Makers of solar trackers, roof hatches and adjustable furniture need a small electric push rod actuator. It replaces a hand crank or a gas spring in places where nobody wants to fit hydraulics. It is pinned at both ends and only pushes or pulls along its own line; the customer's linkage keeps side load off it.

It works from a 12 V battery system through an outside reversing switch and a two-core cable, with nothing else to connect. It must stop by itself at both ends, run back when the supply is reversed, and stay put under load with the power off. A blocked rod must not burn it out. Many units live outdoors, in dust and splashing water.

The customers' brackets are forks with 22 mm between the cheeks. They carry 6 mm or 1/4 inch pins, parallel to each other.

| Need | Target or limit |
|---|---|
| Yearly volume | 50,000 |
| Stroke | 200 mm |
| Force, pushing or pulling | 1,000 N |
| Speed at that force | 7 mm/s |
| Load held with the power off, either way | 2,000 N |
| Supply | 12 V DC, 60 W at full load, 7.5 A fuse outside |
| Duty | 20% |
| Distance between pins, drawn in | 340 mm at most |
| Room across the rod, cable aside | 100 x 45 mm |
| Mass | 1.2 kg at most |
| Protection | IP54 |
| Works cost | 18 euros at most |

---

**Getting 200 mm of stroke between close pins**

The useful power is small: 1,000 N at 7 mm/s is 7 W. Length is harder. The stroke takes 200 of the 340 mm allowed between the pins, and a nut, a thrust bearing, gears and two eyes have to share the rest.

I first try the motor in line with the screw. A suitable brushed motor is 73 mm long, which would bring the pin distance to about 378 mm. A worm drive with the motor square to the rod fails on width: 73 mm of motor beside even the narrow side of the housing, 30 mm, is already 103 mm. So the motor lies beside the rod, 34.5 mm away, and a flat gear case joins the two at the rear. The pins then stand 305 mm apart.

A ball screw would waste less power, but it runs back under load and would need a brake. I take a single-start trapezoidal thread, 12 x 3. Its lead angle is atan(3 / (π x 10.5)) = 5.2 degrees. At a friction of 0.15 on its 15-degree flanks the friction angle is 8.8 degrees, so the load stays put. A two-start thread would have 10.3 degrees and run back.

**Torque from the motor to the thread**

At 1,000 N the screw needs 1,000 x 5.25 mm x tan(5.2 + 8.8 degrees) = 1.3 N m. It must turn at 140 rpm. The motor gives 0.07 N m at 4,350 rpm, so I need about 31 to 1.

Two stages, with a first pinion of 12 teeth at module 0.5 and a last one of 11 at module 0.8, leave both wheels about 41 mm across even at the best split. With clearance and two 2 mm walls the case then passes the 45 mm limit. Three stages fit: 12 to 36, 11 to 38 and 11 to 33, with modules 0.5, 0.6 and 0.8. Together they make 31.1 to 1. At 75% efficiency they deliver 0.07 x 31.1 x 0.75 = 1.6 N m, about a quarter more than needed.

Acetal gears would be cheaper. But the last pinion carries 1.3 N m / 13.2 mm = 99 N on a 5 mm face, about 75 MPa at the tooth root, which is too much for acetal. The two clusters and the output gear are metal injection moulded steel, hardened. At this volume each wheel and its pinion come out as one piece. The motor pinion is hobbed.

**Where 2,000 N goes**

A pull runs from the rod through the nut, screw, lock nut, output gear and bearing into the gear plate, then through the cover screws to the rear lug. A push takes the thrust collar, the bearing and a screwed steel plate behind it, and closes the case joint.

A plain 608 ball bearing is allowed roughly 340 to 685 N of thrust. I use a double-row angular contact bearing of the same 8 x 22 mm, 11 mm wide. For it, 2,000 N of thrust counts as 1.5 kN against a static rating of 2.6 kN.

The screw's root is 8.5 mm. With 209 mm between its shoulder and the nut it buckles at about 12 kN. Its weakest section in tension is the 4.6 mm relief by the lock nut: 2,000 N / 16.6 mm² = 120 MPa, before the nut's own clamp. The two cover screws beside the lug take five sixths of the pull, 830 N each, or 94 MPa in an M4.

The case halves are zinc die castings. Zinc fills the 2 mm walls, ribs and small bosses, and its dies last well at this volume. Machining is left to the seats, the holes and threads, and the pad for the housing.

The rod is an aluminium tube, 20 mm outside and 16 inside. The housing is an aluminium extrusion with a 1.6 mm wall. Both in steel at these sizes would add about 370 g and break the mass limit. The extrusion also gives me two keys that stop the nut from turning and a groove for the switches, at no extra cost per piece. At 1.3 N m each key takes about 62 N.

The nut is acetal, which runs well on steel with grease. About seven turns of thread carry the load at roughly 3 MPa. It screws into the rod, and a set screw pins the two together. At the outer end an aluminium plug fills the rod, and the clevis pin passes through both.

**Stopping at the ends with only two wires**

A controller that watches the current would do, but it costs more than two microswitches. So two normally closed switches lie in series with the motor, each bridged by a diode. A cam on the nut opens one switch at each end. When the supply is reversed, the diode carries the current until the cam has left.

Both switches sit on one moulded carrier, and the same board serves both ends, turned round. The switches are rated for 10 A, against 5 A at full load and a short 11 A at the start. A rod that is blocked just as it leaves an end sends the whole stall current through a diode: 11 A or, with the battery on charge at 14.4 V, 11 x 14.4 / 12 = 13 A. The diodes are therefore rated for 15 A. The motor is bought whole, with a bimetal protector inside.

The switches trip 1 mm before each end of the stroke, because the motor runs on by about that much under full load. At 1.5 mm the rod would make only 199 mm. Hard contact comes 5.5 mm after that end, on the thrust collar or on the guide at the screw's tip. The unloaded motor therefore has 6.5 mm to run down in.

The supply cable enters the case through a soft strain relief and plugs into the motor. Two wires run from a second plug along a channel in the gear plate. They pass a window into the housing, which a rubber sleeve lines. A flap of the case gasket keeps them out of the gears.

**Putting it together**

The gear plate carries everything. The bearing, its plate and the gear pins go in first, then the motor. The screw, nut and rod are built up as one unit, and the journal is passed through the bearing. The housing follows with its switches already wired; its slim plug goes through the window, so no wire has to be spliced. Then come the gears and lock nut, the front cap with its O-ring, a bead of silicone sealant round the case gasket, and the cover on three screws. Taking the cover off again gives access to the gears and both plugs.

**Check against the brief**

- Volume: met; the castings, mouldings and extrusion suit 50,000 a year.
- Stroke: missed by estimate with early switches. The trip points are 198 mm apart, and about 1 mm of run-on at each end makes it 200 mm under full load; a switch at the early end of its tolerance takes 0.6 mm off, and two leave 198.8 mm. Unloaded, the run-on makes it about 202 to 210 mm. The stops leave 6.5 mm for a run-on of up to about 6, and a switch at the late end of its tolerance takes 0.6 of it, so contact with the stops is to be tested. The switches must go at least 1.2 mm further apart, and the stops with them.
- Force: met, with 1.6 N m available against 1.3.
- Speed: met, 4,350 / 31.1 x 3 mm = 420 mm/min, or 7 mm/s.
- Holding 2,000 N: missed by estimate under a lasting pull. By the sums above the bearing, screw and cover screws carry it. But zinc creeps at the estimated 150 MPa in the gear plate, which must be made stronger for this load too, and then tested. Still to be worked out are the bearing plate and its three M3 screws, which take the push, and creep of the acetal nut at about 6 MPa. Self-locking is to be tested, because below a friction of about 0.09 the thread would rely on the drag of the gears; if it slips, the screw needs a brake.
- Supply: met, 12 V x 5 A = 60 W. The start draws about 11 A, so the fuse must be a slow one.
- Duty: met by the motor, which is rated for 25%. Wear of the nut at 20% is to be tested.
- Blocked rod: missed by estimate. The protector guards the motor, but the gear plate would yield at the highest blocked force.
- Pin distance: met, 305 mm.
- Room: met, about 88 x 40 mm over the screw head and strain relief.
- Mass: met by estimate, 1.05 kg.
- Pins and forks: met, with 6.5 mm holes, a 20 mm rod and a lug just over 18 mm thick. Both holes run the same way, and the keys keep the rod from turning.
- IP54: to be tested. The case gasket is squeezed by only 0.1 mm. I estimate that a 2,000 N pull lifts the rim by 0.12 to 0.19 mm, so with the gasket alone the joint might open while that load hangs on it. The gasket therefore leaves the outer 0.8 mm of the rim to a bead of silicone sealant, which sticks to both halves. It is a neutral-curing grade, low in volatiles, because acetic acid would attack the zinc and silicone vapour would foul the brushes and switch contacts. Across the 0.4 mm joint the bead stretches by 0.19 / 0.4 = 48%, and such silicones usually stand 200% or more. Its bond is to be tested, at the blocked force too, and it must be renewed whenever the cover comes off. The rod, as it extends, also adds 314 mm² x 200 mm = 63 cm³ to the closed inside, which can draw water past the seals. The model has no vent to the outside, and a sheltered place for one is to be worked out.
- Cost: not costed; that must be done against the 18 euros before release. The bought brushed motor, the two switches instead of a controller, the shared board and the one-piece gears serve it.

There is no clutch. A blocked motor at 11 A pushes with about 2,700 N until the protector opens, which is above the static load. If that happens just as the rod leaves an end, a diode carries the whole stall current. Both cases go on the test list. The 2,700 N holds at a friction of 0.15; at 0.09 it grows to 2,700 x tan(5.2 + 8.8 degrees) / tan(5.2 + 5.3 degrees), or about 3,600 N, and a battery on charge at 14.4 V makes that 3,600 x 14.4 / 12 = 4,300 N. So the blocked force and current are to be measured at their highest, with a freshly greased screw and at 14.4 V. The data sheet states the measured force, so that customers build their brackets for it. The bearing would see 1.5 x 4.3 / 2 = 3.2 kN, about a quarter over its static rating. It needs a higher rating, or the blocked force a limit, and it is to be checked for dents after the test.

At 4,300 N the gear plate would reach 150 x 4.3 / 2 = 320 MPa, past the yield of zinc. It must be strengthened between the bearing and the cover screws. How deep its floor and ribs have to be, for this and for the lasting 2,000 N, and where the gears leave room for them, is still to be worked out.

The model that follows doesn't have the stronger plate, the answer for the bearing, the wider switch spacing or the vent yet, and its release must wait for them.

design.py (build123d, millimetres) builds the pieces and their assembly, and ends with product, the parts list, where each made piece names the folder of its shop programs. Its other words: bodies: what moves as one, the first standing still; joins: how the copies of a body hold; joints: a tree, each at 0 in the pose drawn; couples: gears, screws, belts and cables; followers: pushed along until they touch; cables: drawn only; order: each copy with the way it comes from, and how far; show: about six seconds of the product at work; stands: false if it is held, hung or bolted down; mounted: what a wall, door or bench holds; carries: the load of its use; yearly: how many are made in a year; spec: the ratings, loads, sizes and flows of such a product; drives: what moves each axis; tools: tool points with their payload. Part 1 of 2:

FILE: design.py
"""Electric linear push rod actuator: 200 mm stroke, 1000 N, 7 mm/s, 12 V.

Pieces and places are given in the actuator's own frame: z runs along the rod toward its tip, from the
front face of the gear plate; x runs from the motor toward the housing's flat; y runs along the pin holes.
"""

from math import acos, atan2, cos, degrees, dist, hypot, pi, radians, sin, tan

from build123d import *


# Ratings and main sizes
STROKE = 200
OVERTRAVEL = 5.5  # from each end of the stroke to hard contact; the switches trip 1 before that end, and the unloaded motor runs on by 2 to about 6
FORCE, SPEED, VOLTS, AMPS = 1000, 7, 12, 5
STATIC_FORCE = 2 * FORCE  # borne at a standstill
PIN_SPAN = STROKE + 105  # between the mounting pins, drawn in
PIN_HOLE = 6.5  # for 6 mm and 1/4 inch clevis pins
PIN_EDGE = 9  # from each pin hole to its end
MOTOR_AT = (-34.5, 0)
LEAD_IN = 0.4  # chamfer of bores, spigots and shaft ends
SLIP = 0.2  # a side, between the housing and what it slides over
PITCH = {2.5: 0.45, 3: 0.5, 4: 0.7, 6: 1}  # ISO coarse threads
CLEAR = {3: 3.4, 4: 4.5}  # ISO 273 clearance holes
PAN_HEAD = {2.5: (5, 2.1), 3: (5.6, 2.4), 4: (8, 3.1)}  # ISO 7045: across, high
BUTTON_HEAD = {3: (5.7, 1.65, 2), 4: (7.6, 2.2, 2.5)}  # ISO 7380: across, high, key

# Gear case
CASE_R = 20
CASE_END, CASE_END_HALF, CASE_BEVEL_X = 20.8, 11.5, 12  # the bevelled end behind the housing
CASE_CORNER = 1.5
CASE_DEPTH = 23
CASE_WALL = 2
CASE_SCREWS = [(10.5, 16), (10.5, -16), (-50.5, 0)]  # M4
CASE_SCREW_L = 20
CASE_BOSS_D = 7.4
DRAFT_OUT, DRAFT_IN, DRAFT_LOW = 1, 1.5, 3.5  # outside, inside and on shallow features
ROOT_R = 0.5  # inside corners of the castings
JOINT_GAP = 0.4  # the case and motor gaskets, screwed down
GASKET_T = 0.5  # the same, free
SEALANT_W = 0.8  # bead of neutral-curing, low-volatile silicone sealant round the case gasket; it sticks to both halves and stretches when the rod pulls
FLAP_L, FLAP_W, FLAP_X = 18, 3, -16  # of the case gasket: it roofs the wire channel under the second wheel

# Gear plate
PLATE_T, PLATE_EDGE = 6, 0.4
PLATE_FLOOR = 3.9  # with the ribs it bridges from the bearing to the far screw when the rod pulls
PLATE_RIBS = [((-17, -5), (-26.5, -6.5), 5), ((-19.5, -13.7), (-25.5, -13.7), 3.6), ((9, 18.2), (-34, 18.2), 2)]  # from, to, wide
RIM_W, RIM_H = 2.4, 2.5  # low rim round the housing
EAR_ANGLE, EAR_W, EAR_R, EAR_H, EAR_SWEEP, EAR_ROUND = 135, 7.5, 20, 12, 7, 1.8
BUMP_D, BUMP_EDGE = 7, 0.8  # bosses as high as the rim, over the two blind cover screw holes
SPIGOT_H = 10.6  # inside the housing
PAD_W, PAD_IN, PAD_H = 7, 8.5, 12  # the housing's flat is screwed down on this pad
PAD_STOCK = 0.5  # taken off the drafted pad, so that its face is parallel to the lead screw
REAR_SCREW_Z = 8  # all three screws at the housing's root
SMALL_HEAD = (7, 2.6)  # JIS B1111 M4: across, high
REAR_SCREW_L, EAR_SCREW_L = 8, 6
WINDOW_L, WINDOW_W, WINDOW_R, WINDOW_AT = 6.8, 4, 1.2, (15.1, -7.4)  # passes the switch plug from the housing into the case
WIRE_BUSH_WALL, WIRE_BUSH_L, WIRE_BUSH_SQUEEZE = 0.6, 4.5, 0.1  # a rubber sleeve on the wires, which lines the window
WIRE_WAY_X, WIRE_WAY_W, WIRE_WAY_FLOOR = (-34, 1), 2.1, 2.6  # channel for two wires, one on the other, along the case wall

# Double-row angular contact ball bearing 30/8 and its plate; 2000 N of thrust counts as 1.5 kN against a C0 of 2.6 kN
BEARING_BORE, BEARING_D, BEARING_W, BEARING_SPLIT = 8, 22, 11, 12.5
BEARING_Z = -3.5
LIP_BORE = 17
RETAINER_T, RETAINER_R, RETAINER_ARM, RETAINER_FILLET, RETAINER_HOLE, RETAINER_PLAY = 2.5, 13, 8.4, 1.5, 3.2, 0.2
RETAINER_HOLES = [(14.2, 0), (17.3, 133), (17.3, -138)]  # radius, angle; M3, blind under the pad and the ears; the last arm clears the wires
RETAINER_SCREW_L = 8  # button heads, which lie under the second cluster

# Gear cover
COVER_Z = -PLATE_T - JOINT_GAP
COVER_FLOOR = 2.8
COVER_EDGE = 0.8
BEVEL_WALL = 3  # thicker where the push passes to the gear plate
HEAD_SEAT_D, HEAD_SEAT_DEPTH = 8.8, 2.2  # notches for the screw heads
NEAR_BOSS_D = 9  # the two screws beside the lug take five sixths of the pull
COVER_PAD_Z = -18.4  # thicker floor under the lug and the screw heads
LUG_W, LUG_ROUND, LUG_L = 18, 21, 19
LUG_PAD_D, LUG_RIB_W = 21, 8  # the ribs lead the load from the lug to the two near screws
NUT_ROOM_D, NUT_ROOM_Z = 13, -23.3
BUSH_BORE, BUSH_D, BUSH_L, BUSH_PRESS = 4, 8, 4, 0.03  # sintered bush on the screw's tail, r7 outside
REAR_PIN_Z = -CASE_DEPTH - LUG_L + PIN_EDGE

# Cable and strain relief
CABLE_D, WIRE_D = 4.8, 1.5
INLET_ANGLE, INLET_Z, INLET_W, INLET_IN = 205, -11, 7.4, 17  # about the motor's axis
RELIEF_LIP, RELIEF_IN, RELIEF_BORE = 1.1, 15.8, 4.4
RELIEF_FLANGE, RELIEF_OUT = 11, 22  # square; places are measured from the motor's axis
RELIEF_STEPS, RELIEF_EDGE = [(9, 26.5), (7.2, 28), (8.6, 31)], 0.6  # barrel, waist and collar: across, end
RELIEF_SQUEEZE = 0.2  # a side, in the cover's U and under the gasket
TAB_W, TAB_T, TAB_H, TAB_WALL = 4.6, 1.6, 2.3, 2.4  # seats the relief in a pocket of the gear plate while the cover is off

# Housing
HOUSING_R, HOUSING_FLAT, HOUSING_LEAN, HOUSING_CORNER = 15, 20.5, 16, 1
HOUSING_WALL = 1.6
GROOVE_LIP_X, GROOVE_LIP_T, GROOVE_LIP_Y = 16.3, 1.1, 7.3  # lips that hold the switch carrier
KEY_X, KEY_W, KEY_Y, KEY_PLAY = 10, 2, 9.9, 0.1  # two ribs that keep the nut from turning, and stand on lands of the gear plate
HOUSING_LEAD_IN = 0.3  # round the hollow at both ends
SEAL_T, SEAL_FITTED = 1.5, 1  # closed-cell foam gaskets at both ends, soft enough for one side screw to hold
HOUSING_END = STROKE + 51
HOUSING_L = HOUSING_END - SEAL_FITTED
FRONT_SCREW_Z = HOUSING_END - 6
FRONT_SCREW_D, FRONT_SCREW_HEAD, FRONT_SINK_D = 4, 6, 6.4  # small-head sash screw, whose sink leaves a land of 0.5 in the wall
FRONT_SCREW_L = 8
CLOSE_FIT = 4.2  # holes for the two M4 screws that keep the gaskets squeezed

# Front cap
CAP_Z = HOUSING_END + SEAL_FITTED
CAP_L = 9 - SEAL_FITTED
CAP_EDGE = 0.8
CAP_SPIGOT_L, CAP_SLEEVE_D, CAP_BORE = 11.6, 24, 20.2
CAP_FACE_T, CAP_RING_T, CAP_RING_D = 2.2, 3.6, 27.2  # the face is thicker round the seal
CAP_RIBS, CAP_RIB_W = (70, 125, 180, 235, 290), 2.4  # centre the sleeve in the housing
CAP_PAD_W, CAP_SLOT_X, CAP_SLOT_W, CAP_CORE_W = 10.4, (12.8, 17.2), 7.3, 4.6  # slot for the screw's nut
CAP_NUT_AF, CAP_NUT_H, CAP_NUT_X, CAP_NUT_SEAT = 7, 3.2, 17.1, 2.9  # ISO 4032 M4, in place of a solid boss that would sink
ORING_CORD, ORING_GROOVE_D, ORING_GROOVE_W, ORING_Z = 1.5, 22.5, 2, 6  # O-ring 20 x 1.5

# Rod
ROD_D = 20
ROD_BORE = 16
ROD_END = REAR_PIN_Z + PIN_SPAN + PIN_EDGE
ROD_THREAD_D, ROD_THREAD_P, ROD_THREAD_L = 17, 1, 16  # M17 x 1
ROD_LEAD_L, ROD_LEAD_ANGLE, ROD_LEAD_R = 1.3, 15, 2  # ISO 3601-2 lead-in for the O-ring, deeper than its 0.25 of squeeze
TIP_FLANGE, TIP_EDGE = 1.2, 0.3
TIP_L, TIP_SEAT_D, TIP_PLAY = 15, 16.5, 0.06  # a slip fit for retaining compound
LOCK_D, LOCK_L, LOCK_Z, LOCK_SUNK, LOCK_PLAY = 3, 3, 10, 0.15, 0.1  # ISO 4026 set screw: it pins the rod to the nut, in shear

# Drive nut
NUT_Z = 19  # its rear face, drawn in
NUT_COLLAR, NUT_SPIGOT, NUT_PLAY = 13, 14, 0.2
NUT_THREAD_L, NUT_BORE_DRAFT = 24, 0.6
NUT_RELIEF_D, NUT_RELIEF_W, NUT_SPIGOT_BORE = 15.7, 1.5, 12.6
NUT_RELIEF_Z = NUT_COLLAR + 0.2  # the step that is left lies in the rod's countersink
NUT_HUB_D, NUT_WALL, NUT_WEB, NUT_RIBS, NUT_RIB_W = 14.6, 2.7, 2.2, (36, 108, 180, 252, 320), 1.4
NUT_GROOVES, NUT_GROOVE_W, NUT_GROOVE_D, NUT_GROOVE_FLANK = (4, 9), 1.2, 24.6, 20
NUT_FLAT_X, NUT_WING_X, NUT_WING_Y = 9.7, 12.5, -8.2  # the wing passes under the boards, their joints and their wires
NUT_FLAT_LEAN = 4  # in front of the parting: one pocket opens through the flat, and the mould's halves shut on each other there
CAM_X, CAM_FLAT, CAM_RISE = (12.3, 15.5), 5, 1.65  # the flat keeps the switch open through the overtravel
CAM_INSET = 0.5  # from the collar's faces to the ramps, so that the switches trip late enough for the full stroke
CAM_PEAK = 1.15  # below the free plunger: past the latest trip point, and clear of the switch's case
CAM_LEAD = 3  # at each end of the stroke the plunger stands this far inside the collar's face, just short of the flat
CAM_HOLD = 1.02  # the plunger's travel there, past the latest trip point
ROD_Z = NUT_Z + NUT_COLLAR
ROD_L = ROD_END - TIP_FLANGE - ROD_Z

# Lead screw Tr12 x 3 (ISO 2904) and what sits on it
SCREW_D, LEAD, SCREW_ROOT, FLANK = 12, 3, 8.5, 15
NUT_BORE, NUT_ROOT, NUT_MOUTH, THREAD_PLAY = 9, 12.5, 1.2, 0.08
SHOULDER_Z, SHOULDER_L = 10, 2  # a plain, full ring that takes the push and the lock nut's clamp
RUN_OUT_D, RUN_OUT_W = 8.4, 5
THREAD_START = SHOULDER_Z + SHOULDER_L + RUN_OUT_W
THREAD_END = NUT_Z + NUT_COLLAR + NUT_SPIGOT + STROKE + OVERTRAVEL
PILOT_D, PILOT_L = 8, 3.7  # the tip guide floats on it
SHAFT_PLAY = 0.04  # comes off the shaft where a piece slips on
DRIVE_FLATS, DRIVE_PLAY = 6.5, 0.1
TAIL_THREAD_D, TAIL_THREAD_END, TAIL_END = 6, -22.6, -26.8
TAIL_RELIEF_D, TAIL_RELIEF_W = 4.6, 1.5
TIP_SCREW_L = 10
COLLAR_D, COLLAR_CUP_D, COLLAR_NOSE_D, COLLAR_NOSE_L = 16, 12.5, 12, 1
GUIDE_D, GUIDE_L, GUIDE_VENTS, GUIDE_VENT_D = 15.6, 3.5, 3, 2.4
GUIDE_GATE_X = -7.2  # a flat for the gate, so that a stub of 0.5 clears the rod's bore
STOP_BORE, STOP_D, STOP_T = 4.3, 12, 1.6  # DIN 7349 washer
LOCK_NUT_AF, LOCK_NUT_H, LOCK_NUT_COLLAR = 10, 7, 1.8  # ISO 7040 M6

# Gear train: module, pinion teeth, wheel teeth
STAGES = [(0.5, 12, 36), (0.6, 11, 38), (0.8, 11, 33)]
PRESSURE_ANGLE, SHIFT, BACKLASH = 20, 0.4, 0.08  # pinions are shifted out, wheels in; backlash in modules
CENTRES = [module * (pinion + wheel) / 2 for module, pinion, wheel in STAGES]
SECOND_ANGLE = 196  # of the second cluster about the screw
PINION_Z, PINION_L, PINION_BORE = -8.1, 4.2, 3.16  # rear face, length; honed 0.015 under the shaft
FIRST_Z, FIRST_WHEEL_W, FIRST_PINION_W = -4.6, 3, 4.6  # front face, face widths
SECOND_Z, SECOND_WHEEL_W, SECOND_PINION_W = -8.3, 3.5, 5.8
OUTPUT_Z, OUTPUT_W, OUTPUT_WEB, OUTPUT_HUB_D, OUTPUT_RECESS_D = -12.3, 5, 3, 11, 18
GEAR_PIN_D, GEAR_PIN_L, GEAR_BORE, PIN_BOSS_D = 3, 18, 3.05, 6.2
PIN_PRESS, PIN_SLIP = 0.02, 0.03  # tight in the plate, free in the cover and the shims
GEAR_PIN_Z = (-0.2, -3.2)  # front ends of the two pins
SHIM_D, SHIM_T, END_PLAY = 6, 0.5, 0.2  # play at each end

# Motor, measured from its mounting face
MOTOR_D, MOTOR_L = 38, 73
BELL_T, MOTOR_CAP_T, MOTOR_SEAL_T = 3, 2.5, 1
MOTOR_SEAL_SQUEEZE = 0.2
MOTOR_BOSS_D, MOTOR_BOSS_H = 10, 3
TIE_R, TIE_ANGLE, TIE_SEAT_D, TIE_SEAT_DEPTH = 14.5, 10, 5.8, 1.3
LABEL_Z, LABEL_L, LABEL_ANGLE, LABEL_ARC, LABEL_T, LABEL_CORNER = 28, 40, 100, 90, 0.1, 2
CAN_WALL, MOTOR_SPIGOT, TIE_L = 2, 3, 70  # the can is a steel tube 38 x 2, the magnets' yoke
MOTOR_PILOT_D, MOTOR_PILOT_L, MOTOR_SHAFT_D = 12, 3, 3.175
MOTOR_HOLES, MOTOR_SCREW_L = [(12.5, 105), (12.5, 285)], 10  # radius, angle; M3
MOTOR_BUSH_D, MOTOR_BUSH_L, ROTOR_PLAY = 7, 5, 0.1
ARMATURE_D, STACK_Z, STACK_L, SLOTS, COIL_L, AIR_GAP, MAGNET_ARC = 25, 25, 32, 7, 6, 0.5, 130
COMMUTATOR_D, COMMUTATOR_Z, BRUSH_W, BRUSH_L, BRUSH_PLATE_T = 9, 8, 4, 6, 1.5
BRUSH_SPRING_D, BRUSH_SPRING_WIRE, BRUSH_SPRING_L = 3.4, 0.3, 4  # fitted length; 8 when free
PROTECTOR, PROTECTOR_AT = (2.6, 5.5, 13), (14.8, 45)  # bimetal cut-out on the brush plate: sizes; radius, angle
SOCKETS = [(-9.5, 7.5), (-6, -10.5)]  # keyed, two poles each: for the supply and for the limit switches
SOCKET_W, SOCKET_T, SOCKET_Z = 7.4, 4.8, -5
PLUG_H, PLUG_NOSE, PLUG_POLES, PLUG_GRIP, SOCKET_WALL = 6.5, 4, 3, 0.04, 0.8
SLIM_PLUG_W, SLIM_PLUG_T = 6.2, 3.4

# Limit switches 20 x 10 x 6.4, their boards and their carrier
SWITCH_L, SWITCH_H, SWITCH_T, SWITCH_BELOW = 19.8, 10.2, 6.4, 2.9
SWITCH_PITCH, SWITCH_HOLE = 9.5, 2.35
PLUNGER_X, PLUNGER_D, PLUNGER_EDGE, PLUNGER_FREE, PLUNGER_STEM = -2.5, 2, 0.4, 8.9, 1.2
PLUNGER_TRAVEL = 1.6  # it trips at 0.5, and goes on until it is flush with the case
TERMINALS, TERMINAL_W, TERMINAL_L, TERMINAL_T, TERMINAL_ROOT = [-8, 0.8, 8], 1.2, 3.5, 0.5, 2  # COM, NO, NC
SWITCH_X, SWITCH_Y = 13.8, -2.6  # middle of the case; its mounting holes
BOARD_FROM, BOARD_L, BOARD_W, BOARD_T = -13.5, 40, 7, 1
OUTER_PADS, INNER_PADS, DIODE_X = [(-12, 1.6), (-12, -1.6)], [(21.6, 0), (24.8, 0)], 15.2
TERMINAL_HOLE, WIRE_PAD_HOLE = 1.5, 1.1
CARRIER_T, CARRIER_W, CARRIER_PLAY = 1.1, 17.4, 0.35  # its groove is 0.4 thicker and 0.5 wider
CARRIER_NOSE_L, CARRIER_NOSE_T = 3, 0.7
CARRIER_PIN_D, CARRIER_PAD_D, STAKE_D, STAKE_H = 2.25, 4.4, 3.6, 0.55
CHANNEL_W, CHANNEL_RIB, CHANNEL_H, CHANNEL_L = 2.9, 0.9, 2.2, STROKE / 2


def polar(radius, angle, about=(0, 0)):
    return (about[0] + radius * cos(radians(angle)), about[1] + radius * sin(radians(angle)))


def taper(length, angle):
    return abs(length) * tan(radians(angle))


def bearing_of(start, end):
    return degrees(atan2(end[1] - start[1], end[0] - start[0]))


# Places that follow from the sizes
SECOND_AT = polar(CENTRES[2], SECOND_ANGLE)
SPAN = hypot(SECOND_AT[0] - MOTOR_AT[0], SECOND_AT[1])
SWING = degrees(acos((CENTRES[0] ** 2 + SPAN**2 - CENTRES[1] ** 2) / (2 * CENTRES[0] * SPAN)))
FIRST_AT = polar(CENTRES[0], bearing_of(MOTOR_AT, SECOND_AT) + SWING, MOTOR_AT)
CLUSTERS = [  # place, front face, rear face
    (FIRST_AT, FIRST_Z, FIRST_Z - FIRST_WHEEL_W - FIRST_PINION_W),
    (SECOND_AT, SECOND_Z, SECOND_Z - SECOND_WHEEL_W - SECOND_PINION_W),
]
ROD_NOSE_D = ROD_D - 2 * taper(ROD_LEAD_L, ROD_LEAD_ANGLE)  # the tube's end and the tip's flange, which pass the O-ring without squeezing it
RETAINER_SCREWS = [polar(*hole) for hole in RETAINER_HOLES]
MOTOR_SCREWS = [polar(*hole, MOTOR_AT) for hole in MOTOR_HOLES]
PLUGS = [(MOTOR_AT[0] + x, y) for x, y in SOCKETS]
RELIEF_END = RELIEF_STEPS[-1][1]
TAB_R = RELIEF_IN + TAB_T / 2
WIRE_WAY_Y = CASE_WALL + WIRE_WAY_W / 2 + taper(PLATE_T - WIRE_WAY_FLOOR, DRAFT_LOW) - CASE_R
BEARING_TOP = BEARING_Z + BEARING_W
SPIGOT_R = HOUSING_R - HOUSING_WALL - SLIP
PAD_OUT = HOUSING_FLAT - HOUSING_WALL
LOCK_NUT_Z = OUTPUT_Z - OUTPUT_WEB
DRIVE_END = LOCK_NUT_Z + TAIL_RELIEF_W  # the thread's relief lies inside the gear, so that the nut sits on full thread
PLUNGER_Z = (NUT_Z + CAM_LEAD, NUT_Z + NUT_COLLAR + STROKE - CAM_LEAD)  # rear and front
SWITCH_Z = (PLUNGER_Z[0] - PLUNGER_X, PLUNGER_Z[1] + PLUNGER_X)
CAM_Y = SWITCH_Y + PLUNGER_FREE - CAM_PEAK
LOCK_TOP = ROD_D / 2 - LOCK_SUNK
CARRIER_X = GROOVE_LIP_X + GROOVE_LIP_T  # the plungers press it onto the lips and against the housing's side
CARRIER_Y = CARRIER_W / 2 + taper(CARRIER_X, HOUSING_LEAN) - (HOUSING_R - HOUSING_WALL) / cos(radians(HOUSING_LEAN))
CARRIER_L = CAP_Z - CAP_SPIGOT_L - PAD_H - 2 * CARRIER_PLAY
CARRIER_Z = PAD_H + CARRIER_PLAY + CARRIER_L / 2
PLATE_HOLE_ENDS = {"cover": 1.4, "retainer": 3.6, "pin": -2.2}  # full diameter of the blind holes
COVER_PIN_ENDS = (-19.4, -22.1)
TIP_HOLE_DEPTH = 12
UP = (Align.CENTER, Align.CENTER, Align.MIN)
DOWN = (Align.CENTER, Align.CENTER, Align.MAX)


# ---------------------------------------------------------------- shared features


def facing_rear(z):
    return Plane((0, 0, z), x_dir=(1, 0, 0), z_dir=(0, 0, -1))


def turned(*points):
    """Half section (radius, z) of a round feature, to be revolved about z."""
    with BuildSketch(Plane.XZ) as section:
        Polygon(*points, align=None)
    return section.sketch


def post(at, d, z0, z1, draft=0, mode=Mode.ADD):
    """A round boss or core: d across at z0, narrowing by the draft toward z1."""
    with Locations(Plane((*at, z0), x_dir=(1, 0, 0), z_dir=(0, 0, z1 - z0))):
        if draft:
            Cone(d / 2, d / 2 - taper(z1 - z0, draft), abs(z1 - z0), align=UP, mode=mode)
        else:
            Cylinder(d / 2, abs(z1 - z0), align=UP, mode=mode)


def bore(at, d, z0, z1, lead_in=0, draft=0):
    """A hole from its mouth at z0 to z1."""
    post(at, d, z0, z1, draft, Mode.SUBTRACT)
    if lead_in:
        post(at, d + 2 * lead_in, z0, z0 + (lead_in if z1 > z0 else -lead_in), 45, Mode.SUBTRACT)


def boss(at, d, z0, z1, draft):
    """A cast boss on the floor z0, d across at its top z1, with a fillet at its root."""
    way, root = (1 if z1 > z0 else -1), d / 2 + taper(z1 - z0, draft)
    with BuildPart() as shape:
        with BuildSketch(Plane.XZ) as section:
            Polygon((0, z0 - way * ROOT_R), (root + 2 * ROOT_R, z0 - way * ROOT_R), (root + 2 * ROOT_R, z0), (root, z0), (d / 2, z1), (0, z1), align=None)
            fillet(section.vertices().sort_by_distance((root, z0, 0))[0], ROOT_R)
        revolve(axis=Axis.Z)
    return Pos(*at) * shape.part


def housing_outline(grow=0, flat=None, corner=HOUSING_CORNER):
    """Round back, two leaning sides and the flat."""
    r, x = HOUSING_R + grow, flat or HOUSING_FLAT + grow
    tx, ty = polar(r, 90 - HOUSING_LEAN)
    y = ty - taper(x - tx, HOUSING_LEAN)
    with BuildSketch() as outline:
        with BuildLine():
            Polyline((tx, -ty), (x, -y), (x, y), (tx, ty))
            ThreePointArc((tx, ty), (-r, 0), (tx, -ty))
        make_face()
        fillet(outline.vertices().group_by(Axis.X)[-1], corner)
    return outline.sketch


def case_outline(inset=0, at_bevels=0):
    """Round at the motor, bevelled behind the housing."""
    r, end, slide = CASE_R - inset, CASE_END - inset, (at_bevels or inset) / cos(radians(45)) - inset
    upper = [(end, CASE_END_HALF - slide), (CASE_BEVEL_X - slide, r), (MOTOR_AT[0], r)]
    with BuildSketch() as outline:
        with BuildLine():
            Polyline(*[(x, -y) for x, y in reversed(upper)], *upper)
            ThreePointArc(upper[-1], (MOTOR_AT[0] - r, 0), (MOTOR_AT[0], -r))
        make_face()
        fillet(outline.vertices().filter_by(lambda v: v.X > 0), CASE_CORNER)
    return outline.sketch


def rounded_box(width, height, radius, at=(0, 0), angle=0):
    with BuildSketch() as outline:
        with Locations(at):
            RectangleRounded(width, height, radius, rotation=angle)
    return outline.sketch


def bar_outline(start, end, width):
    with BuildSketch() as outline:
        with Locations(((start[0] + end[0]) / 2, (start[1] + end[1]) / 2)):
            SlotCenterToCenter(dist(start, end), width, rotation=bearing_of(start, end))
    return outline.sketch


def screw_pad_outline(width):
    """Pad behind the housing's flat, on the gear plate and on the front cap, before its face is squared."""
    return rounded_box(PAD_OUT + PAD_STOCK - PAD_IN, width, 1, ((PAD_OUT + PAD_STOCK + PAD_IN) / 2, 0))


def square_pad(width, length, align):
    with Locations((PAD_OUT + PAD_STOCK, 0, 0)):
        Box(2 * PAD_STOCK, width + 1, length, align=align, mode=Mode.SUBTRACT)


def key_outline(side, flank_play=0, tip_play=0):
    """One of the housing's two keys, or the nut's groove for it."""
    return rounded_box(KEY_W + 2 * flank_play, 4, 0.4, (KEY_X, side * (KEY_Y - tip_play + 2)))


def pin_hole(z, across):
    """For a clevis pin, countersunk at both ends."""
    for side in (1, -1):
        with Locations(Plane((0, side * across / 2, z), z_dir=(0, side, 0))):
            CounterSinkHole(PIN_HOLE / 2, PIN_HOLE / 2 + LEAD_IN, across, 90)


def gear_outline(module, teeth, shift):
    """Involute teeth with rounded roots; one tooth is centred on +x."""
    pitch, alpha = module * teeth / 2, radians(PRESSURE_ANGLE)
    base, tip, root = pitch * cos(alpha), pitch + module * (1 + shift), pitch - module * (1.25 - shift)
    half = degrees((pi / 2 + 2 * shift * tan(alpha) - BACKLASH) / teeth + tan(alpha) - alpha)
    rolls = [tan(acos(base / tip)) * k / 4 for k in range(5)]
    flank = [(base * hypot(1, t), half - degrees(t - atan2(t, 1))) for t in rolls]
    step, foot = 360 / teeth, half + degrees(0.25 * module / root)
    with BuildSketch() as outline:
        with BuildLine():
            for middle in (k * step for k in range(teeth)):
                for side in (-1, 1):
                    Bezier(polar(root, middle + side * foot), polar(root, middle + side * half), polar(base, middle + side * half))
                    Spline(*[polar(r, middle + side * a) for r, a in flank])
                ThreePointArc(*[polar(tip, middle + side * flank[-1][1]) for side in (-1, 0, 1)])
                ThreePointArc(polar(root, middle + foot), polar(root, middle + step / 2), polar(root, middle + step - foot))
        make_face()
    return outline.sketch


def groove_width(d, inside=False):
    """Of the trapezoidal thread's groove at diameter d."""
    opening = (d - (SCREW_D - LEAD / 2)) * tan(radians(FLANK))
    return LEAD / 2 + THREAD_PLAY + (-opening if inside else opening)


def thread_turn(root, mouth):
    """One right-handed turn of the groove, starting on +x at z = 0."""
    at_root, at_mouth = (groove_width(d, root > mouth) / 2 for d in (root, mouth))
    with BuildPart() as groove:
        with BuildLine() as path:
            Helix(LEAD, LEAD, root / 2)
        sweep(turned((root / 2, -at_root), (mouth / 2, -at_mouth), (mouth / 2, at_mouth), (root / 2, at_root)), path.line, is_frenet=True)
    return groove.part


# ---------------------------------------------------------------- gear case


def retainer_outline(grow=0):
    with BuildSketch() as outline:
        Circle(RETAINER_R + grow)
        for at in RETAINER_SCREWS:
            add(bar_outline((0, 0), at, RETAINER_ARM + 2 * grow))
        fillet(outline.vertices().filter_by(lambda v: abs(hypot(v.X, v.Y) - RETAINER_R - grow) < 0.01), RETAINER_FILLET - grow)
    return outline.sketch


def window_outline(grow=0):
    return rounded_box(WINDOW_L + 2 * grow, WINDOW_W + 2 * grow, WINDOW_R + grow, WINDOW_AT, HOUSING_LEAN)


def tab_outline(grow=0):
    return rounded_box(TAB_T + 2 * grow, TAB_W + 2 * grow, 0.4 + grow, polar(TAB_R, INLET_ANGLE, MOTOR_AT), INLET_ANGLE)


def gear_plate_casting():
    """The gear plate as it leaves the die, before any machining."""
    depth = PLATE_T - PLATE_FLOOR
    with BuildPart() as envelope:
        extrude(Plane.XY.offset(-PLATE_T) * case_outline(), PLATE_T + EAR_H, taper=DRAFT_IN)
    ear_side = polar(HOUSING_R + RIM_W, EAR_ANGLE)[0] + EAR_W / 2 + 1
    with BuildPart() as ear:
        for z, less in ((0, 0), (EAR_H, taper(EAR_H, DRAFT_IN))):
            with BuildSketch(Plane.XY.offset(z)):
                with Locations((HOUSING_R, 0)):
                    RectangleRounded(2 * (EAR_R - HOUSING_R - less), EAR_W - 2 * less, EAR_ROUND + 0.5 - less)
        loft()
        fillet(ear.edges().group_by(Axis.Z)[-1], EAR_ROUND)
    with BuildPart() as bump:
        post((0, 0), BUMP_D, -PLATE_EDGE, RIM_H, DRAFT_LOW)
        fillet(bump.edges().group_by(Axis.Z)[-1], BUMP_EDGE)
    with BuildPart() as rim:
        extrude(Plane.XY.offset(-PLATE_EDGE) * housing_outline(RIM_W, CASE_END + RIM_W), EAR_H + PLATE_EDGE, taper=DRAFT_IN)
        with BuildSketch(Plane.XZ) as sweep_down:  # from the ears down to the low rim
            Polygon((ear_side, RIM_H), (2 * CASE_END, RIM_H), (2 * CASE_END, EAR_H + 1), (ear_side - 2, EAR_H + 1), align=None)
            fillet(sweep_down.vertices().sort_by_distance((ear_side, RIM_H, 0))[0], EAR_SWEEP)
        extrude(amount=CASE_R, both=True, mode=Mode.SUBTRACT)
        with BuildSketch():  # open toward the motor
            Polygon((0, 0), polar(2 * CASE_R, EAR_ANGLE), polar(2 * CASE_R, -EAR_ANGLE), align=None)
        extrude(amount=EAR_H, mode=Mode.SUBTRACT)
        with Locations(Rot(0, 0, EAR_ANGLE), Rot(0, 0, -EAR_ANGLE)):
            add(ear.part)
        with Locations(*CASE_SCREWS[:2]):
            add(bump.part)
        add(envelope.part, mode=Mode.INTERSECT)
        extrude(facing_rear(EAR_H) * housing_outline(SLIP + taper(EAR_H, DRAFT_IN), 2 * CASE_END), EAR_H, taper=DRAFT_IN, mode=Mode.SUBTRACT)
    with BuildPart() as room:
        extrude(Plane.XY.offset(-PLATE_T) * case_outline(CASE_WALL), depth, taper=DRAFT_LOW)
        fillet(room.edges().group_by(Axis.Z)[-1], ROOT_R)
    with BuildPart() as plate:
        extrude(Plane.XY.offset(-PLATE_T) * case_outline(), PLATE_T, taper=DRAFT_IN)
        fillet(plate.edges().group_by(Axis.Z)[-1], PLATE_EDGE)
        add(rim.part)
        # Spigot, lands and pad for the housing
        post((0, 0), 2 * SPIGOT_R, 0, SPIGOT_H, DRAFT_OUT)
        chamfer(plate.edges().filter_by(GeomType.CIRCLE).filter_by(lambda e: e.is_closed).sort_by(Axis.Z)[-1], LEAD_IN)
        with BuildSketch():
            with Locations((KEY_X, 0)):
                Rectangle(KEY_W, 2 * HOUSING_R)
            add(housing_outline(-HOUSING_WALL), mode=Mode.INTERSECT)
        extrude(amount=SEAL_FITTED, taper=DRAFT_LOW)
        extrude(screw_pad_outline(PAD_W), PAD_H, taper=DRAFT_OUT)
        # Gear side
        add(room.part, mode=Mode.SUBTRACT)
        for at in CASE_SCREWS:
            post(at, CASE_BOSS_D + 2 * taper(depth, DRAFT_IN), -PLATE_FLOOR, -PLATE_T, DRAFT_IN)
        post(SECOND_AT, PIN_BOSS_D, -PLATE_FLOOR, SECOND_Z + SHIM_T + END_PLAY, DRAFT_IN)
        for outline in [*(bar_outline(*rib) for rib in PLATE_RIBS), tab_outline(TAB_WALL)]:
            extrude(Plane.XY.offset(-PLATE_FLOOR) * outline, -depth, taper=DRAFT_LOW)
        wire_way = bar_outline(*[(x, WIRE_WAY_Y) for x in WIRE_WAY_X], WIRE_WAY_W)
        for outline, floor in ((retainer_outline(RETAINER_PLAY), BEARING_Z), (wire_way, -WIRE_WAY_FLOOR), (tab_outline(), -PLATE_FLOOR)):
            extrude(Plane.XY.offset(floor) * outline, -PLATE_T - floor, taper=-DRAFT_LOW, mode=Mode.SUBTRACT)
        bore((0, 0), LIP_BORE + 2 * taper(SPIGOT_H - BEARING_Z, DRAFT_IN), BEARING_Z, SPIGOT_H, draft=DRAFT_IN)
        for at in PLUGS:
            extrude(Plane.XY.offset(-PLATE_FLOOR) * rounded_box(SOCKET_W + 1, SOCKET_T + 1, 1, at), PLATE_FLOOR, taper=DRAFT_LOW, mode=Mode.SUBTRACT)
        extrude(window_outline(), -PLATE_T, taper=-DRAFT_IN, mode=Mode.SUBTRACT)
    return plate.part


def make_gear_plate():
    with BuildPart() as plate:
        add(gear_plate_casting())
        square_pad(PAD_W, PAD_H, UP)
        bore((0, 0), BEARING_D, BEARING_Z, BEARING_TOP, LEAD_IN)  # H7 seat of the 30/8 bearing
        bore(MOTOR_AT, MOTOR_PILOT_D, -PLATE_FLOOR, 0)  # centres the motor
        for at in MOTOR_SCREWS:
            bore(at, CLEAR[3], -PLATE_FLOOR, 0)
        for (at, front, _), end in zip(CLUSTERS, (0, PLATE_HOLE_ENDS["pin"])):
            bore(at, GEAR_PIN_D - PIN_PRESS, front + SHIM_T + END_PLAY, end, LEAD_IN)
        for at in RETAINER_SCREWS:
            bore(at, 3, BEARING_Z, PLATE_HOLE_ENDS["retainer"])
        for at in CASE_SCREWS:
            bore(at, 4, -PLATE_T, PLATE_HOLE_ENDS["cover"] if at[1] else 0)
        for d, angle, inner, outer in ((4, 0, PAD_IN - 1, PAD_OUT), (3, EAR_ANGLE, HOUSING_R - 1, EAR_R), (3, -EAR_ANGLE, HOUSING_R - 1, EAR_R)):
            with Locations(Plane((*polar(inner, angle), REAR_SCREW_Z), z_dir=(*polar(1, angle), 0))):
                Cylinder(d / 2, outer - inner, align=UP, mode=Mode.SUBTRACT)
    return plate.part


def inlet_plane(radius):
    """Across the cable inlet, this far from the motor's axis; its y points to the gear plate."""
    return Plane((*polar(radius, INLET_ANGLE, MOTOR_AT), INLET_Z), x_dir=(*polar(1, INLET_ANGLE + 90), 0), z_dir=(*polar(1, INLET_ANGLE), 0))


def inlet_outline(width, proud=0):
    """A U that opens toward the case joint."""
    (tx, ty), high = polar(width / 2, -DRAFT_LOW), COVER_Z - INLET_Z + proud
    x = tx + taper(high - ty, DRAFT_LOW)
    with BuildSketch() as outline:
        with BuildLine():
            Polyline((tx, ty), (x, high), (-x, high), (-tx, ty))
            ThreePointArc((-tx, ty), (0, -width / 2), (tx, ty))
        make_face()
    return outline.sketch


def gear_cover_casting():
    """The gear cover as it leaves the die, before any hole."""
    depth, floor = CASE_DEPTH + COVER_Z, COVER_FLOOR - CASE_DEPTH
    with BuildPart() as room:
        extrude(facing_rear(COVER_Z) * case_outline(CASE_WALL, BEVEL_WALL), COVER_Z - floor, taper=DRAFT_IN)
        fillet(room.edges().group_by(Axis.Z)[0], ROOT_R)
        for at, across in zip(CASE_SCREWS, (NEAR_BOSS_D, NEAR_BOSS_D, CASE_BOSS_D)):
            post(at, across + 2 * taper(COVER_Z - floor, DRAFT_OUT), floor, COVER_Z, DRAFT_OUT, Mode.SUBTRACT)
            post(at, HEAD_SEAT_D + 2.4, floor, COVER_PAD_Z, DRAFT_LOW, Mode.SUBTRACT)
    with BuildPart() as lug:
        with BuildSketch(facing_rear(-CASE_DEPTH)):
            Circle(LUG_ROUND / 2 + taper(LUG_L / 2, DRAFT_OUT))
            Rectangle(*[LUG_W + taper(LUG_L, DRAFT_OUT)] * 2, mode=Mode.INTERSECT)
        extrude(amount=LUG_L, taper=DRAFT_OUT)
        chamfer(lug.edges().group_by(Axis.Z)[0], COVER_EDGE)
    with BuildPart() as cover:
        extrude(facing_rear(COVER_Z) * case_outline(), depth, taper=DRAFT_OUT)
        fillet(cover.edges().group_by(Axis.Z)[0], COVER_EDGE)
        add(lug.part)
        fillet(cover.faces().filter_by(Plane.XY).sort_by(Axis.Z)[1].inner_wires()[0].edges(), ROOT_R)
        for x, y in CASE_SCREWS:  # head seats, open to the edge
            angle = bearing_of((0, 0), (x, 3 * y))
            seat = rounded_box(2 * HEAD_SEAT_D, HEAD_SEAT_D, HEAD_SEAT_D / 2 - 0.1, polar(HEAD_SEAT_D / 2, angle, (x, y)), angle)
            extrude(Plane.XY.offset(-CASE_DEPTH) * seat, HEAD_SEAT_DEPTH, taper=DRAFT_LOW, mode=Mode.SUBTRACT)
        # Gear side
        add(room.part, mode=Mode.SUBTRACT)
        post((0, 0), LUG_PAD_D, floor, COVER_PAD_Z, DRAFT_LOW)
        for at in CASE_SCREWS[:2]:
            rib = ribs_outline([bearing_of((0, 0), at)], LUG_RIB_W, hypot(*at) - CASE_BOSS_D / 4)
            extrude(Plane.XY.offset(floor) * rib, COVER_PAD_Z - floor, taper=DRAFT_LOW)
        for at, _, rear in CLUSTERS:
            add(boss(at, PIN_BOSS_D, floor, rear - SHIM_T - END_PLAY, DRAFT_LOW))
        bore((0, 0), NUT_ROOM_D + 2 * taper(COVER_PAD_Z - NUT_ROOM_Z, DRAFT_LOW), COVER_PAD_Z, NUT_ROOM_Z, draft=DRAFT_LOW)
        fillet(cover.edges().filter_by_position(Axis.Z, NUT_ROOM_Z - 0.01, NUT_ROOM_Z + 0.01).filter_by(GeomType.CIRCLE).sort_by(SortBy.RADIUS)[0], ROOT_R)
        extrude(inlet_plane(INLET_IN) * inlet_outline(INLET_W), RELIEF_OUT - INLET_IN, mode=Mode.SUBTRACT)
    return cover.part


def make_gear_cover():
    with BuildPart() as cover:
        add(gear_cover_casting())
        bore((0, 0), BUSH_D, NUT_ROOM_Z, NUT_ROOM_Z - BUSH_L, LEAD_IN)  # H7 seat of the tail bush
        for (at, _, rear), end in zip(CLUSTERS, COVER_PIN_ENDS):
            bore(at, GEAR_PIN_D + PIN_SLIP, rear - SHIM_T - END_PLAY, end, LEAD_IN)  # slips onto the pins
        for at in CASE_SCREWS:
            bore(at, CLEAR[4], COVER_Z, -CASE_DEPTH)
        pin_hole(REAR_PIN_Z, LUG_W)
    return cover.part


def make_case_gasket():
    with BuildPart() as gasket:
        with BuildSketch() as ring:
            add(case_outline())
            add(case_outline(CASE_WALL), mode=Mode.SUBTRACT)
            with Locations(*CASE_SCREWS):
                Circle(CASE_BOSS_D / 2 + 0.1)
                Circle(CLEAR[4] / 2, mode=Mode.SUBTRACT)
            add(rounded_box(FLAP_L, FLAP_W + CASE_WALL / 2, 1, (FLAP_X, (FLAP_W + 1.5 * CASE_WALL) / 2 - CASE_R)))
            add(case_outline(SEALANT_W), mode=Mode.INTERSECT)  # room for the sealant
        extrude(amount=GASKET_T)
    return gasket.part


def make_motor_gasket():
    with BuildPart() as gasket:
        with BuildSketch():
            Circle(MOTOR_D / 2)
            Circle(MOTOR_PILOT_D / 2 + 0.1, mode=Mode.SUBTRACT)
            with Locations(*[polar(*hole) for hole in MOTOR_HOLES]):
                Circle(CLEAR[3] / 2, mode=Mode.SUBTRACT)
            for at in SOCKETS:
                add(rounded_box(SOCKET_W + 0.4, SOCKET_T + 0.4, 1, at), mode=Mode.SUBTRACT)
        extrude(amount=GASKET_T)
    return gasket.part


def make_bearing_plate():
    """Shuts the bearing's outer ring into its seat and takes the push"""
    with BuildPart() as plate:
        with BuildSketch():
            add(retainer_outline())
            Circle(LIP_BORE / 2, mode=Mode.SUBTRACT)
            with Locations(*RETAINER_SCREWS):
                Circle(RETAINER_HOLE / 2, mode=Mode.SUBTRACT)
        extrude(amount=RETAINER_T)
    return plate.part


def make_strain_relief():
    """Stretched over the cable and bonded to its jacket; the cover's U closes over it. It lies along z, measured from the motor's axis."""
    joint = COVER_Z - INLET_Z
    with BuildPart() as wall:  # the cover's wall, which the groove follows
        with Locations(Location((0, joint, 0), (90, 0, 0))):
            Cone(CASE_R, CASE_R - taper(2 * INLET_W, DRAFT_OUT), 2 * INLET_W, align=UP)
            Cone(CASE_R - CASE_WALL, CASE_R - CASE_WALL - taper(2 * INLET_W, DRAFT_IN), 2 * INLET_W, align=UP, mode=Mode.SUBTRACT)
    with BuildPart() as sleeve:
        start = RELIEF_OUT - 2 * RELIEF_EDGE
        for across, end in RELIEF_STEPS:
            post((0, 0), across, start, end)
            start = end
        chamfer(sleeve.edges().filter_by(GeomType.CIRCLE).filter_by(lambda e: 2 * e.radius > RELIEF_STEPS[1][0] + 0.1), RELIEF_EDGE)
    with BuildPart() as relief:
        extrude(Plane.XY.offset(RELIEF_IN) * inlet_outline(INLET_W + 2 * RELIEF_LIP), CASE_R - CASE_WALL - RELIEF_IN)
        extrude(Plane.XY.offset(RELIEF_OUT) * rounded_box(RELIEF_FLANGE, joint + RELIEF_FLANGE / 2, 1, (0, (joint - RELIEF_FLANGE / 2) / 2)), CASE_R - 1 - RELIEF_OUT)
        add(wall.part, mode=Mode.SUBTRACT)
        extrude(Plane.XY.offset(RELIEF_IN) * inlet_outline(INLET_W + 2 * RELIEF_SQUEEZE, RELIEF_SQUEEZE), RELIEF_OUT - RELIEF_IN)
        add(sleeve.part)
        with Locations(inlet_plane(0).location.inverse()):  # clear of the far screw's boss, and the tab
            with Locations((*CASE_SCREWS[2], INLET_Z)):
                Cylinder(CASE_BOSS_D / 2 + RELIEF_SQUEEZE, 2 * RELIEF_FLANGE, mode=Mode.SUBTRACT)
        extrude(inlet_plane(0).location.inverse() * Pos(0, 0, COVER_Z) * tab_outline(), TAB_H, taper=DRAFT_IN)
        bore((0, 0), RELIEF_BORE, RELIEF_IN, RELIEF_END)
    return relief.part


# ---------------------------------------------------------------- housing


def housing_section():
    with BuildSketch() as hollow:
        add(housing_outline(-HOUSING_WALL, corner=0.5))
        for side in (1, -1):  # keys for the nut, and lips over the switch carrier
            add(key_outline(side), mode=Mode.SUBTRACT)
            add(rounded_box(GROOVE_LIP_T, 4, 0.4, (GROOVE_LIP_X + GROOVE_LIP_T / 2, side * (GROOVE_LIP_Y + 2))), mode=Mode.SUBTRACT)
    with BuildSketch() as section:
        add(housing_outline())
        add(hollow.sketch, mode=Mode.SUBTRACT)
    return section.sketch


def make_housing():
    with BuildPart() as housing:
        extrude(housing_section(), HOUSING_L)
        chamfer([edge for end in housing.faces().filter_by(Plane.XY) for edge in end.inner_wires()[0].edges()], HOUSING_LEAD_IN)
        flat = Plane.YZ.offset(HOUSING_FLAT)
        with Locations(flat * Pos(0, REAR_SCREW_Z - SEAL_FITTED)):
            Hole(CLOSE_FIT / 2, HOUSING_WALL + 0.5)
        with Locations(flat * Pos(0, FRONT_SCREW_Z - SEAL_FITTED)):
            CounterSinkHole(CLOSE_FIT / 2, FRONT_SINK_D / 2, HOUSING_WALL + 0.5, 90)
    return housing.part


def make_housing_gasket():
    with BuildPart() as gasket:
        with BuildSketch():
            add(housing_outline())
            add(housing_outline(-HOUSING_WALL, corner=0.5), mode=Mode.SUBTRACT)
        extrude(amount=SEAL_T)
    return gasket.part


def ribs_outline(angles, width, radius):
    with BuildSketch() as ribs:
        for angle in angles:
            with Locations(polar(radius / 2, angle)):
                Rectangle(radius, width, rotation=angle)
    return ribs.sketch


def front_cap_moulding():
    """The front cap as it leaves the mould, before the rod's bore; z = 0 is its shoulder."""
    screw_z = FRONT_SCREW_Z - CAP_Z
    with BuildSketch() as spigot:  # guide sleeve, ribs and screw pad
        add(ribs_outline(CAP_RIBS, CAP_RIB_W, HOUSING_R))
        Circle(SPIGOT_R + SLIP / 2, mode=Mode.INTERSECT)
        Circle(CAP_SLEEVE_D / 2)
        add(screw_pad_outline(CAP_PAD_W))
    with BuildSketch() as pockets:
        add(housing_outline(-HOUSING_WALL))
        add(ribs_outline(CAP_RIBS, CAP_RIB_W, HOUSING_R), mode=Mode.SUBTRACT)
        add(ribs_outline([0], CAP_PAD_W, HOUSING_FLAT), mode=Mode.SUBTRACT)
        Circle(CAP_SLEEVE_D / 2, mode=Mode.SUBTRACT)
    with BuildPart() as room:
        extrude(pockets.sketch, CAP_L - CAP_FACE_T, taper=DRAFT_OUT)
        post((0, 0), CAP_RING_D, CAP_L, CAP_L - CAP_RING_T, DRAFT_OUT, Mode.SUBTRACT)
    with BuildPart() as cap:
        extrude(housing_outline(), CAP_L, taper=DRAFT_OUT)
        fillet(cap.edges().group_by(Axis.Z)[-1], CAP_EDGE)
        add(room.part, mode=Mode.SUBTRACT)
        extrude(facing_rear(0) * spigot.sketch, CAP_SPIGOT_L, taper=DRAFT_OUT)
        square_pad(CAP_PAD_W, CAP_SPIGOT_L, DOWN)  # the slide forms this face without draft
        # The nut's slot, which goes on narrower to core the collar
        for width, end in ((CAP_SLOT_W, screw_z + CAP_NUT_SEAT), (CAP_CORE_W, CAP_L - CAP_FACE_T)):
            slot = rounded_box(CAP_SLOT_X[1] - CAP_SLOT_X[0], width, 0.4, (sum(CAP_SLOT_X) / 2, 0))
            extrude(Plane.XY.offset(-CAP_SPIGOT_L) * slot, CAP_SPIGOT_L + end, taper=0.6 * DRAFT_OUT, mode=Mode.SUBTRACT)
        with Locations(Plane.YZ.offset(HOUSING_FLAT) * Pos(0, screw_z)):
            Cylinder(CLOSE_FIT / 2, FRONT_SCREW_L + 0.6, align=DOWN, mode=Mode.SUBTRACT)
    return cap.part


def make_front_cap():
    """Its seal groove is turned instead of moulded on a collapsing core"""
    with BuildPart() as cap:
        add(front_cap_moulding())
        bore((0, 0), CAP_BORE, -CAP_SPIGOT_L, CAP_L, LEAD_IN)
        bore((0, 0), ORING_GROOVE_D, ORING_Z - ORING_GROOVE_W / 2, ORING_Z + ORING_GROOVE_W / 2)
    return cap.part


# ---------------------------------------------------------------- rod, nut and screw


def make_rod_tube():
    with BuildPart() as tube:
        with BuildSketch(Plane.XZ) as section:
            Polygon((0, 0), (ROD_D / 2, 0), (ROD_D / 2, ROD_L - ROD_LEAD_L), (ROD_NOSE_D / 2, ROD_L), (0, ROD_L), align=None)
            fillet(section.vertices().sort_by_distance((ROD_D / 2, ROD_L - ROD_LEAD_L, 0))[0], ROD_LEAD_R)
        revolve(axis=Axis.Z)
        bore((0, 0), ROD_BORE, 0, ROD_L)
        bore((0, 0), ROD_THREAD_D, 0, ROD_THREAD_L, LEAD_IN)
        bore((0, 0), TIP_SEAT_D, ROD_L, ROD_L - TIP_L, LEAD_IN)
        pin_hole(ROD_L + TIP_FLANGE - PIN_EDGE, ROD_D)
        with Locations(Plane((0, 0, LOCK_Z), z_dir=(-1, 0, 0))):
            Cylinder(LOCK_D / 2, ROD_D, align=UP, mode=Mode.SUBTRACT)
    return tube.part


def rod_tip_profile():
    """z = 0 is the rod's end."""
    r, plug = ROD_NOSE_D / 2, (TIP_SEAT_D - TIP_PLAY) / 2
    return [(plug - LEAD_IN, -TIP_L), (plug, 2 * LEAD_IN - TIP_L), (plug, -TIP_FLANGE), (r, -TIP_FLANGE), (r, -TIP_EDGE), (r - TIP_EDGE, 0)]


def make_rod_tip():
    with BuildPart() as tip:
        revolve(turned((0, -TIP_L), *rod_tip_profile(), (0, 0)), Axis.Z)
        with Locations(Location((0, 0, -PIN_EDGE), (90, 0, 0))):
            Cylinder(PIN_HOLE / 2, ROD_D + 1, mode=Mode.SUBTRACT)
    return tip.part


def nut_pockets():
    """They core the collar from behind"""
    with BuildPart() as pockets:
        with BuildSketch():
            add(housing_outline(-HOUSING_WALL - NUT_PLAY - NUT_WALL, NUT_FLAT_X + 1))
            add(ribs_outline(NUT_RIBS, NUT_RIB_W, HOUSING_FLAT), mode=Mode.SUBTRACT)
            Circle(NUT_HUB_D / 2, mode=Mode.SUBTRACT)
        extrude(amount=NUT_COLLAR - NUT_WEB, taper=DRAFT_OUT)
        fillet(pockets.edges().filter_by(lambda e: e.center().Z > 1), ROOT_R)
    return pockets.part


def nut_grooves():
    """They hold grease, and run out at the collar's sides"""
    r, half, flare = NUT_GROOVE_D / 2, NUT_GROOVE_W / 2, taper(2, NUT_GROOVE_FLANK)
    with BuildPart() as grooves:
        for z in NUT_GROOVES:
            section = turned((r, z - half), (r + 2, z - half - flare), (r + 2, z + half + flare), (r, z + half))
            revolve(Rot(0, 0, 90 + DRAFT_LOW) * section, Axis.Z, 180 - 2 * DRAFT_LOW)
            for side in (1, -1):
                extrude(Rot(0, 0, side * (90 + DRAFT_LOW)) * section, r / 2, dir=(*polar(1, side * DRAFT_LOW), 0))
    return grooves.part

def nut_notch(side, lean):
    """Passes the switches, in front of the parting (1) or behind it (-1); its floor is the collar's flat"""
    parting, far, shoulder = Plane.XY.offset(NUT_COLLAR / 2), HOUSING_FLAT, (NUT_FLAT_X, CAM_Y + CAM_RISE + 0.2)
    with BuildPart() as notch:
        with BuildSketch(parting):
            Polygon((NUT_WING_X, -far), (far, -far), (far, CAM_Y), (CAM_X[0], CAM_Y), shoulder, (NUT_FLAT_X, NUT_WING_Y), (NUT_WING_X, NUT_WING_Y), align=None)
        extrude(amount=side * NUT_COLLAR / 2)
        draft(notch.faces().filter_by(Axis.Z, reverse=True).sort_by(Axis.X)[1:], parting, -side * DRAFT_OUT)
        draft(notch.faces().sort_by(Axis.X)[0], parting, -side * lean)
    return notch.part


def drive_nut_collar():
    """Follows the housing's bore and keys, passes the switches and carries their cam"""
    middle, far, ramp = NUT_COLLAR / 2, HOUSING_FLAT, (NUT_COLLAR - CAM_FLAT) / 2
    slope = taper(middle, DRAFT_OUT)
    with BuildPart() as hollow:  # its chamfer is the collar's lead-in to the housing
        extrude(housing_outline(-HOUSING_WALL), NUT_COLLAR)
        chamfer(hollow.edges().group_by(Axis.Z)[-1], LEAD_IN + NUT_PLAY + slope)
    with BuildPart() as collar:
        with BuildSketch(Plane.XY.offset(middle)):
            add(housing_outline(-HOUSING_WALL - NUT_PLAY, CAM_X[1]))
        extrude(amount=middle, taper=DRAFT_OUT)
        for side in (1, -1):
            extrude(Plane.XY.offset(NUT_COLLAR) * key_outline(side, KEY_PLAY + slope, NUT_PLAY + slope), -middle, taper=DRAFT_OUT, mode=Mode.SUBTRACT)
        mirror(about=Plane.XY.offset(middle))
        add([nut_notch(1, NUT_FLAT_LEAN), nut_notch(-1, DRAFT_OUT)], mode=Mode.SUBTRACT)
        add(hollow.part, mode=Mode.INTERSECT)
        with BuildSketch(Plane.YZ.offset(NUT_FLAT_X)):  # a ramp at each end of the cam
            for end, way in ((NUT_COLLAR, 1), (0, -1)):
                Polygon(*[(CAM_Y, end - way * ramp), (CAM_Y + CAM_RISE, end - way * CAM_INSET), (CAM_Y + CAM_RISE, end), (CAM_Y, end)][::way], align=None)
        extrude(amount=far, mode=Mode.SUBTRACT)
        add([nut_pockets(), nut_grooves()], mode=Mode.SUBTRACT)
    return collar.part


def nut_lock_pocket():
    """Takes the rod's set screw"""
    with BuildPart() as pocket:
        with Locations(Plane((LOCK_L + LOCK_PLAY - LOCK_TOP, 0, NUT_COLLAR + LOCK_Z), z_dir=(-1, 0, 0))):
            Cylinder((LOCK_D + LOCK_PLAY) / 2, 2 * ROD_D, align=UP)
    return pocket.part


def nut_spigot_profile():
    r, neck, end = ROD_THREAD_D / 2, NUT_RELIEF_D / 2, NUT_COLLAR + NUT_SPIGOT
    return [(r, NUT_COLLAR), (r, NUT_RELIEF_Z), (neck, NUT_RELIEF_Z), (neck, NUT_RELIEF_Z + NUT_RELIEF_W), (r, NUT_RELIEF_Z + NUT_RELIEF_W), (r, end - 0.7), (r - 0.7, end)]


def nut_bore_profile():
    """The thread's minor diameter, countersunk at both ends, then clear of the screw."""
    r, clear, length = NUT_BORE / 2, NUT_SPIGOT_BORE / 2, NUT_COLLAR + NUT_SPIGOT
    wide = r + taper(NUT_THREAD_L - 2 * NUT_MOUTH, NUT_BORE_DRAFT)
    return [(clear, 0), (r, NUT_MOUTH), (wide, NUT_THREAD_L - NUT_MOUTH), (clear, NUT_THREAD_L), (clear + taper(length - NUT_THREAD_L, DRAFT_OUT), length)]


def make_drive_nut():
    """Both threads are cut instead of moulded on unscrewing cores"""
    length, turn = NUT_COLLAR + NUT_SPIGOT, thread_turn(NUT_ROOT, NUT_BORE - 0.4)
    with BuildPart() as nut:
        add(drive_nut_collar())
        revolve(turned((0, NUT_COLLAR), *nut_spigot_profile(), (0, length)), Axis.Z)
        add(nut_lock_pocket(), mode=Mode.SUBTRACT)
        revolve(turned((0, 0), *nut_bore_profile(), (0, length)), Axis.Z, mode=Mode.SUBTRACT)
        with Locations(*[(0, 0, LEAD * k) for k in range(-1, int(NUT_THREAD_L / LEAD) + 1)]):
            add(turn, mode=Mode.SUBTRACT)
    return nut.part


def screw_tail_profile(stock=0):
    """Tail journal, lock nut thread, gear seat, and the journal for bearing and collar (ground k5)"""
    tail, thread, neck = (BUSH_BORE - SHAFT_PLAY) / 2, TAIL_THREAD_D / 2, TAIL_RELIEF_D / 2
    seat, journal = (BEARING_BORE - DRIVE_PLAY) / 2, BEARING_BORE / 2 + stock
    return [
        (tail - LEAD_IN, TAIL_END), (tail, TAIL_END + LEAD_IN), (tail, TAIL_THREAD_END),
        (neck, TAIL_THREAD_END), (thread, TAIL_THREAD_END + thread - neck), (thread, DRIVE_END),
        (seat - LEAD_IN, DRIVE_END), (seat, DRIVE_END + LEAD_IN), (seat, BEARING_Z - LEAD_IN),
        (journal, BEARING_Z), (journal, SHOULDER_Z), (SCREW_D / 2, SHOULDER_Z),
    ]


def screw_tip_profile():
    pilot, end = (PILOT_D - DRIVE_PLAY) / 2, THREAD_END + PILOT_L
    return [(SCREW_D / 2, THREAD_END), (pilot, THREAD_END), (pilot, end - LEAD_IN), (pilot - LEAD_IN, end)]


def make_lead_screw():
    """Its thread is cut instead of rolled"""
    end, turn = THREAD_END + PILOT_L, thread_turn(SCREW_ROOT, SCREW_D + 0.4)
    with BuildPart() as screw:
        revolve(turned((0, TAIL_END), *screw_tail_profile(), *screw_tip_profile(), (0, end)), Axis.Z)
        for root, width, z in ((TAIL_RELIEF_D, TAIL_RELIEF_W, DRIVE_END), (RUN_OUT_D, RUN_OUT_W, THREAD_START)):  # run-outs of both threads
            revolve(turned((root / 2, z - width), (SCREW_D, z - width), (SCREW_D, z), (root / 2, z)), Axis.Z, mode=Mode.SUBTRACT)
        with Locations(*[(0, side * ((DRIVE_FLATS - DRIVE_PLAY) / 2 + 1), DRIVE_END) for side in (1, -1)]):
            Box(SCREW_D, 2, BEARING_Z + LEAD_IN - DRIVE_END, align=UP, mode=Mode.SUBTRACT)
        bore((0, 0), 4, end, end - TIP_HOLE_DEPTH)
        with Locations(*[(0, 0, NUT_Z + LEAD * (k + 0.5)) for k in range(-2, int((THREAD_END - NUT_Z) / LEAD) + 1)]):
            add(turn, mode=Mode.SUBTRACT)
    return screw.part


def make_thrust_collar():
    """Between the screw's shoulder and the bearing's inner ring; its rim is the nut's rear hard stop"""
    length, web = NUT_Z - OVERTRAVEL - BEARING_TOP, SHOULDER_Z - BEARING_TOP
    with BuildPart() as collar:
        post((0, 0), COLLAR_NOSE_D, 0, COLLAR_NOSE_L)
        post((0, 0), COLLAR_D, COLLAR_NOSE_L, length)
        chamfer(collar.edges().group_by(Axis.Z)[-1], LEAD_IN)
        bore((0, 0), COLLAR_CUP_D, length, web)
        bore((0, 0), BEARING_BORE + DRIVE_PLAY, web, 0, LEAD_IN)
    return collar.part


def make_tip_guide():
    """Steadies the screw inside the rod; backed by the stop washer, it is the nut's front hard stop"""
    with BuildPart() as guide:
        post((0, 0), GUIDE_D, 0, GUIDE_L, DRAFT_OUT)
        chamfer(guide.edges().group_by(Axis.Z)[-1], 2 * LEAD_IN)
        bore((0, 0), PILOT_D + DRIVE_PLAY, 0, GUIDE_L, LEAD_IN, DRAFT_OUT / 2)
        for k in range(GUIDE_VENTS):  # air passes as the rod moves
            bore(polar(GUIDE_D / 2, k * 360 / GUIDE_VENTS), GUIDE_VENT_D, GUIDE_L, 0, draft=DRAFT_OUT)
        split(bisect_by=Plane((GUIDE_GATE_X, 0, 0), z_dir=(1, 0, -taper(1, DRAFT_OUT))))
    return guide.part
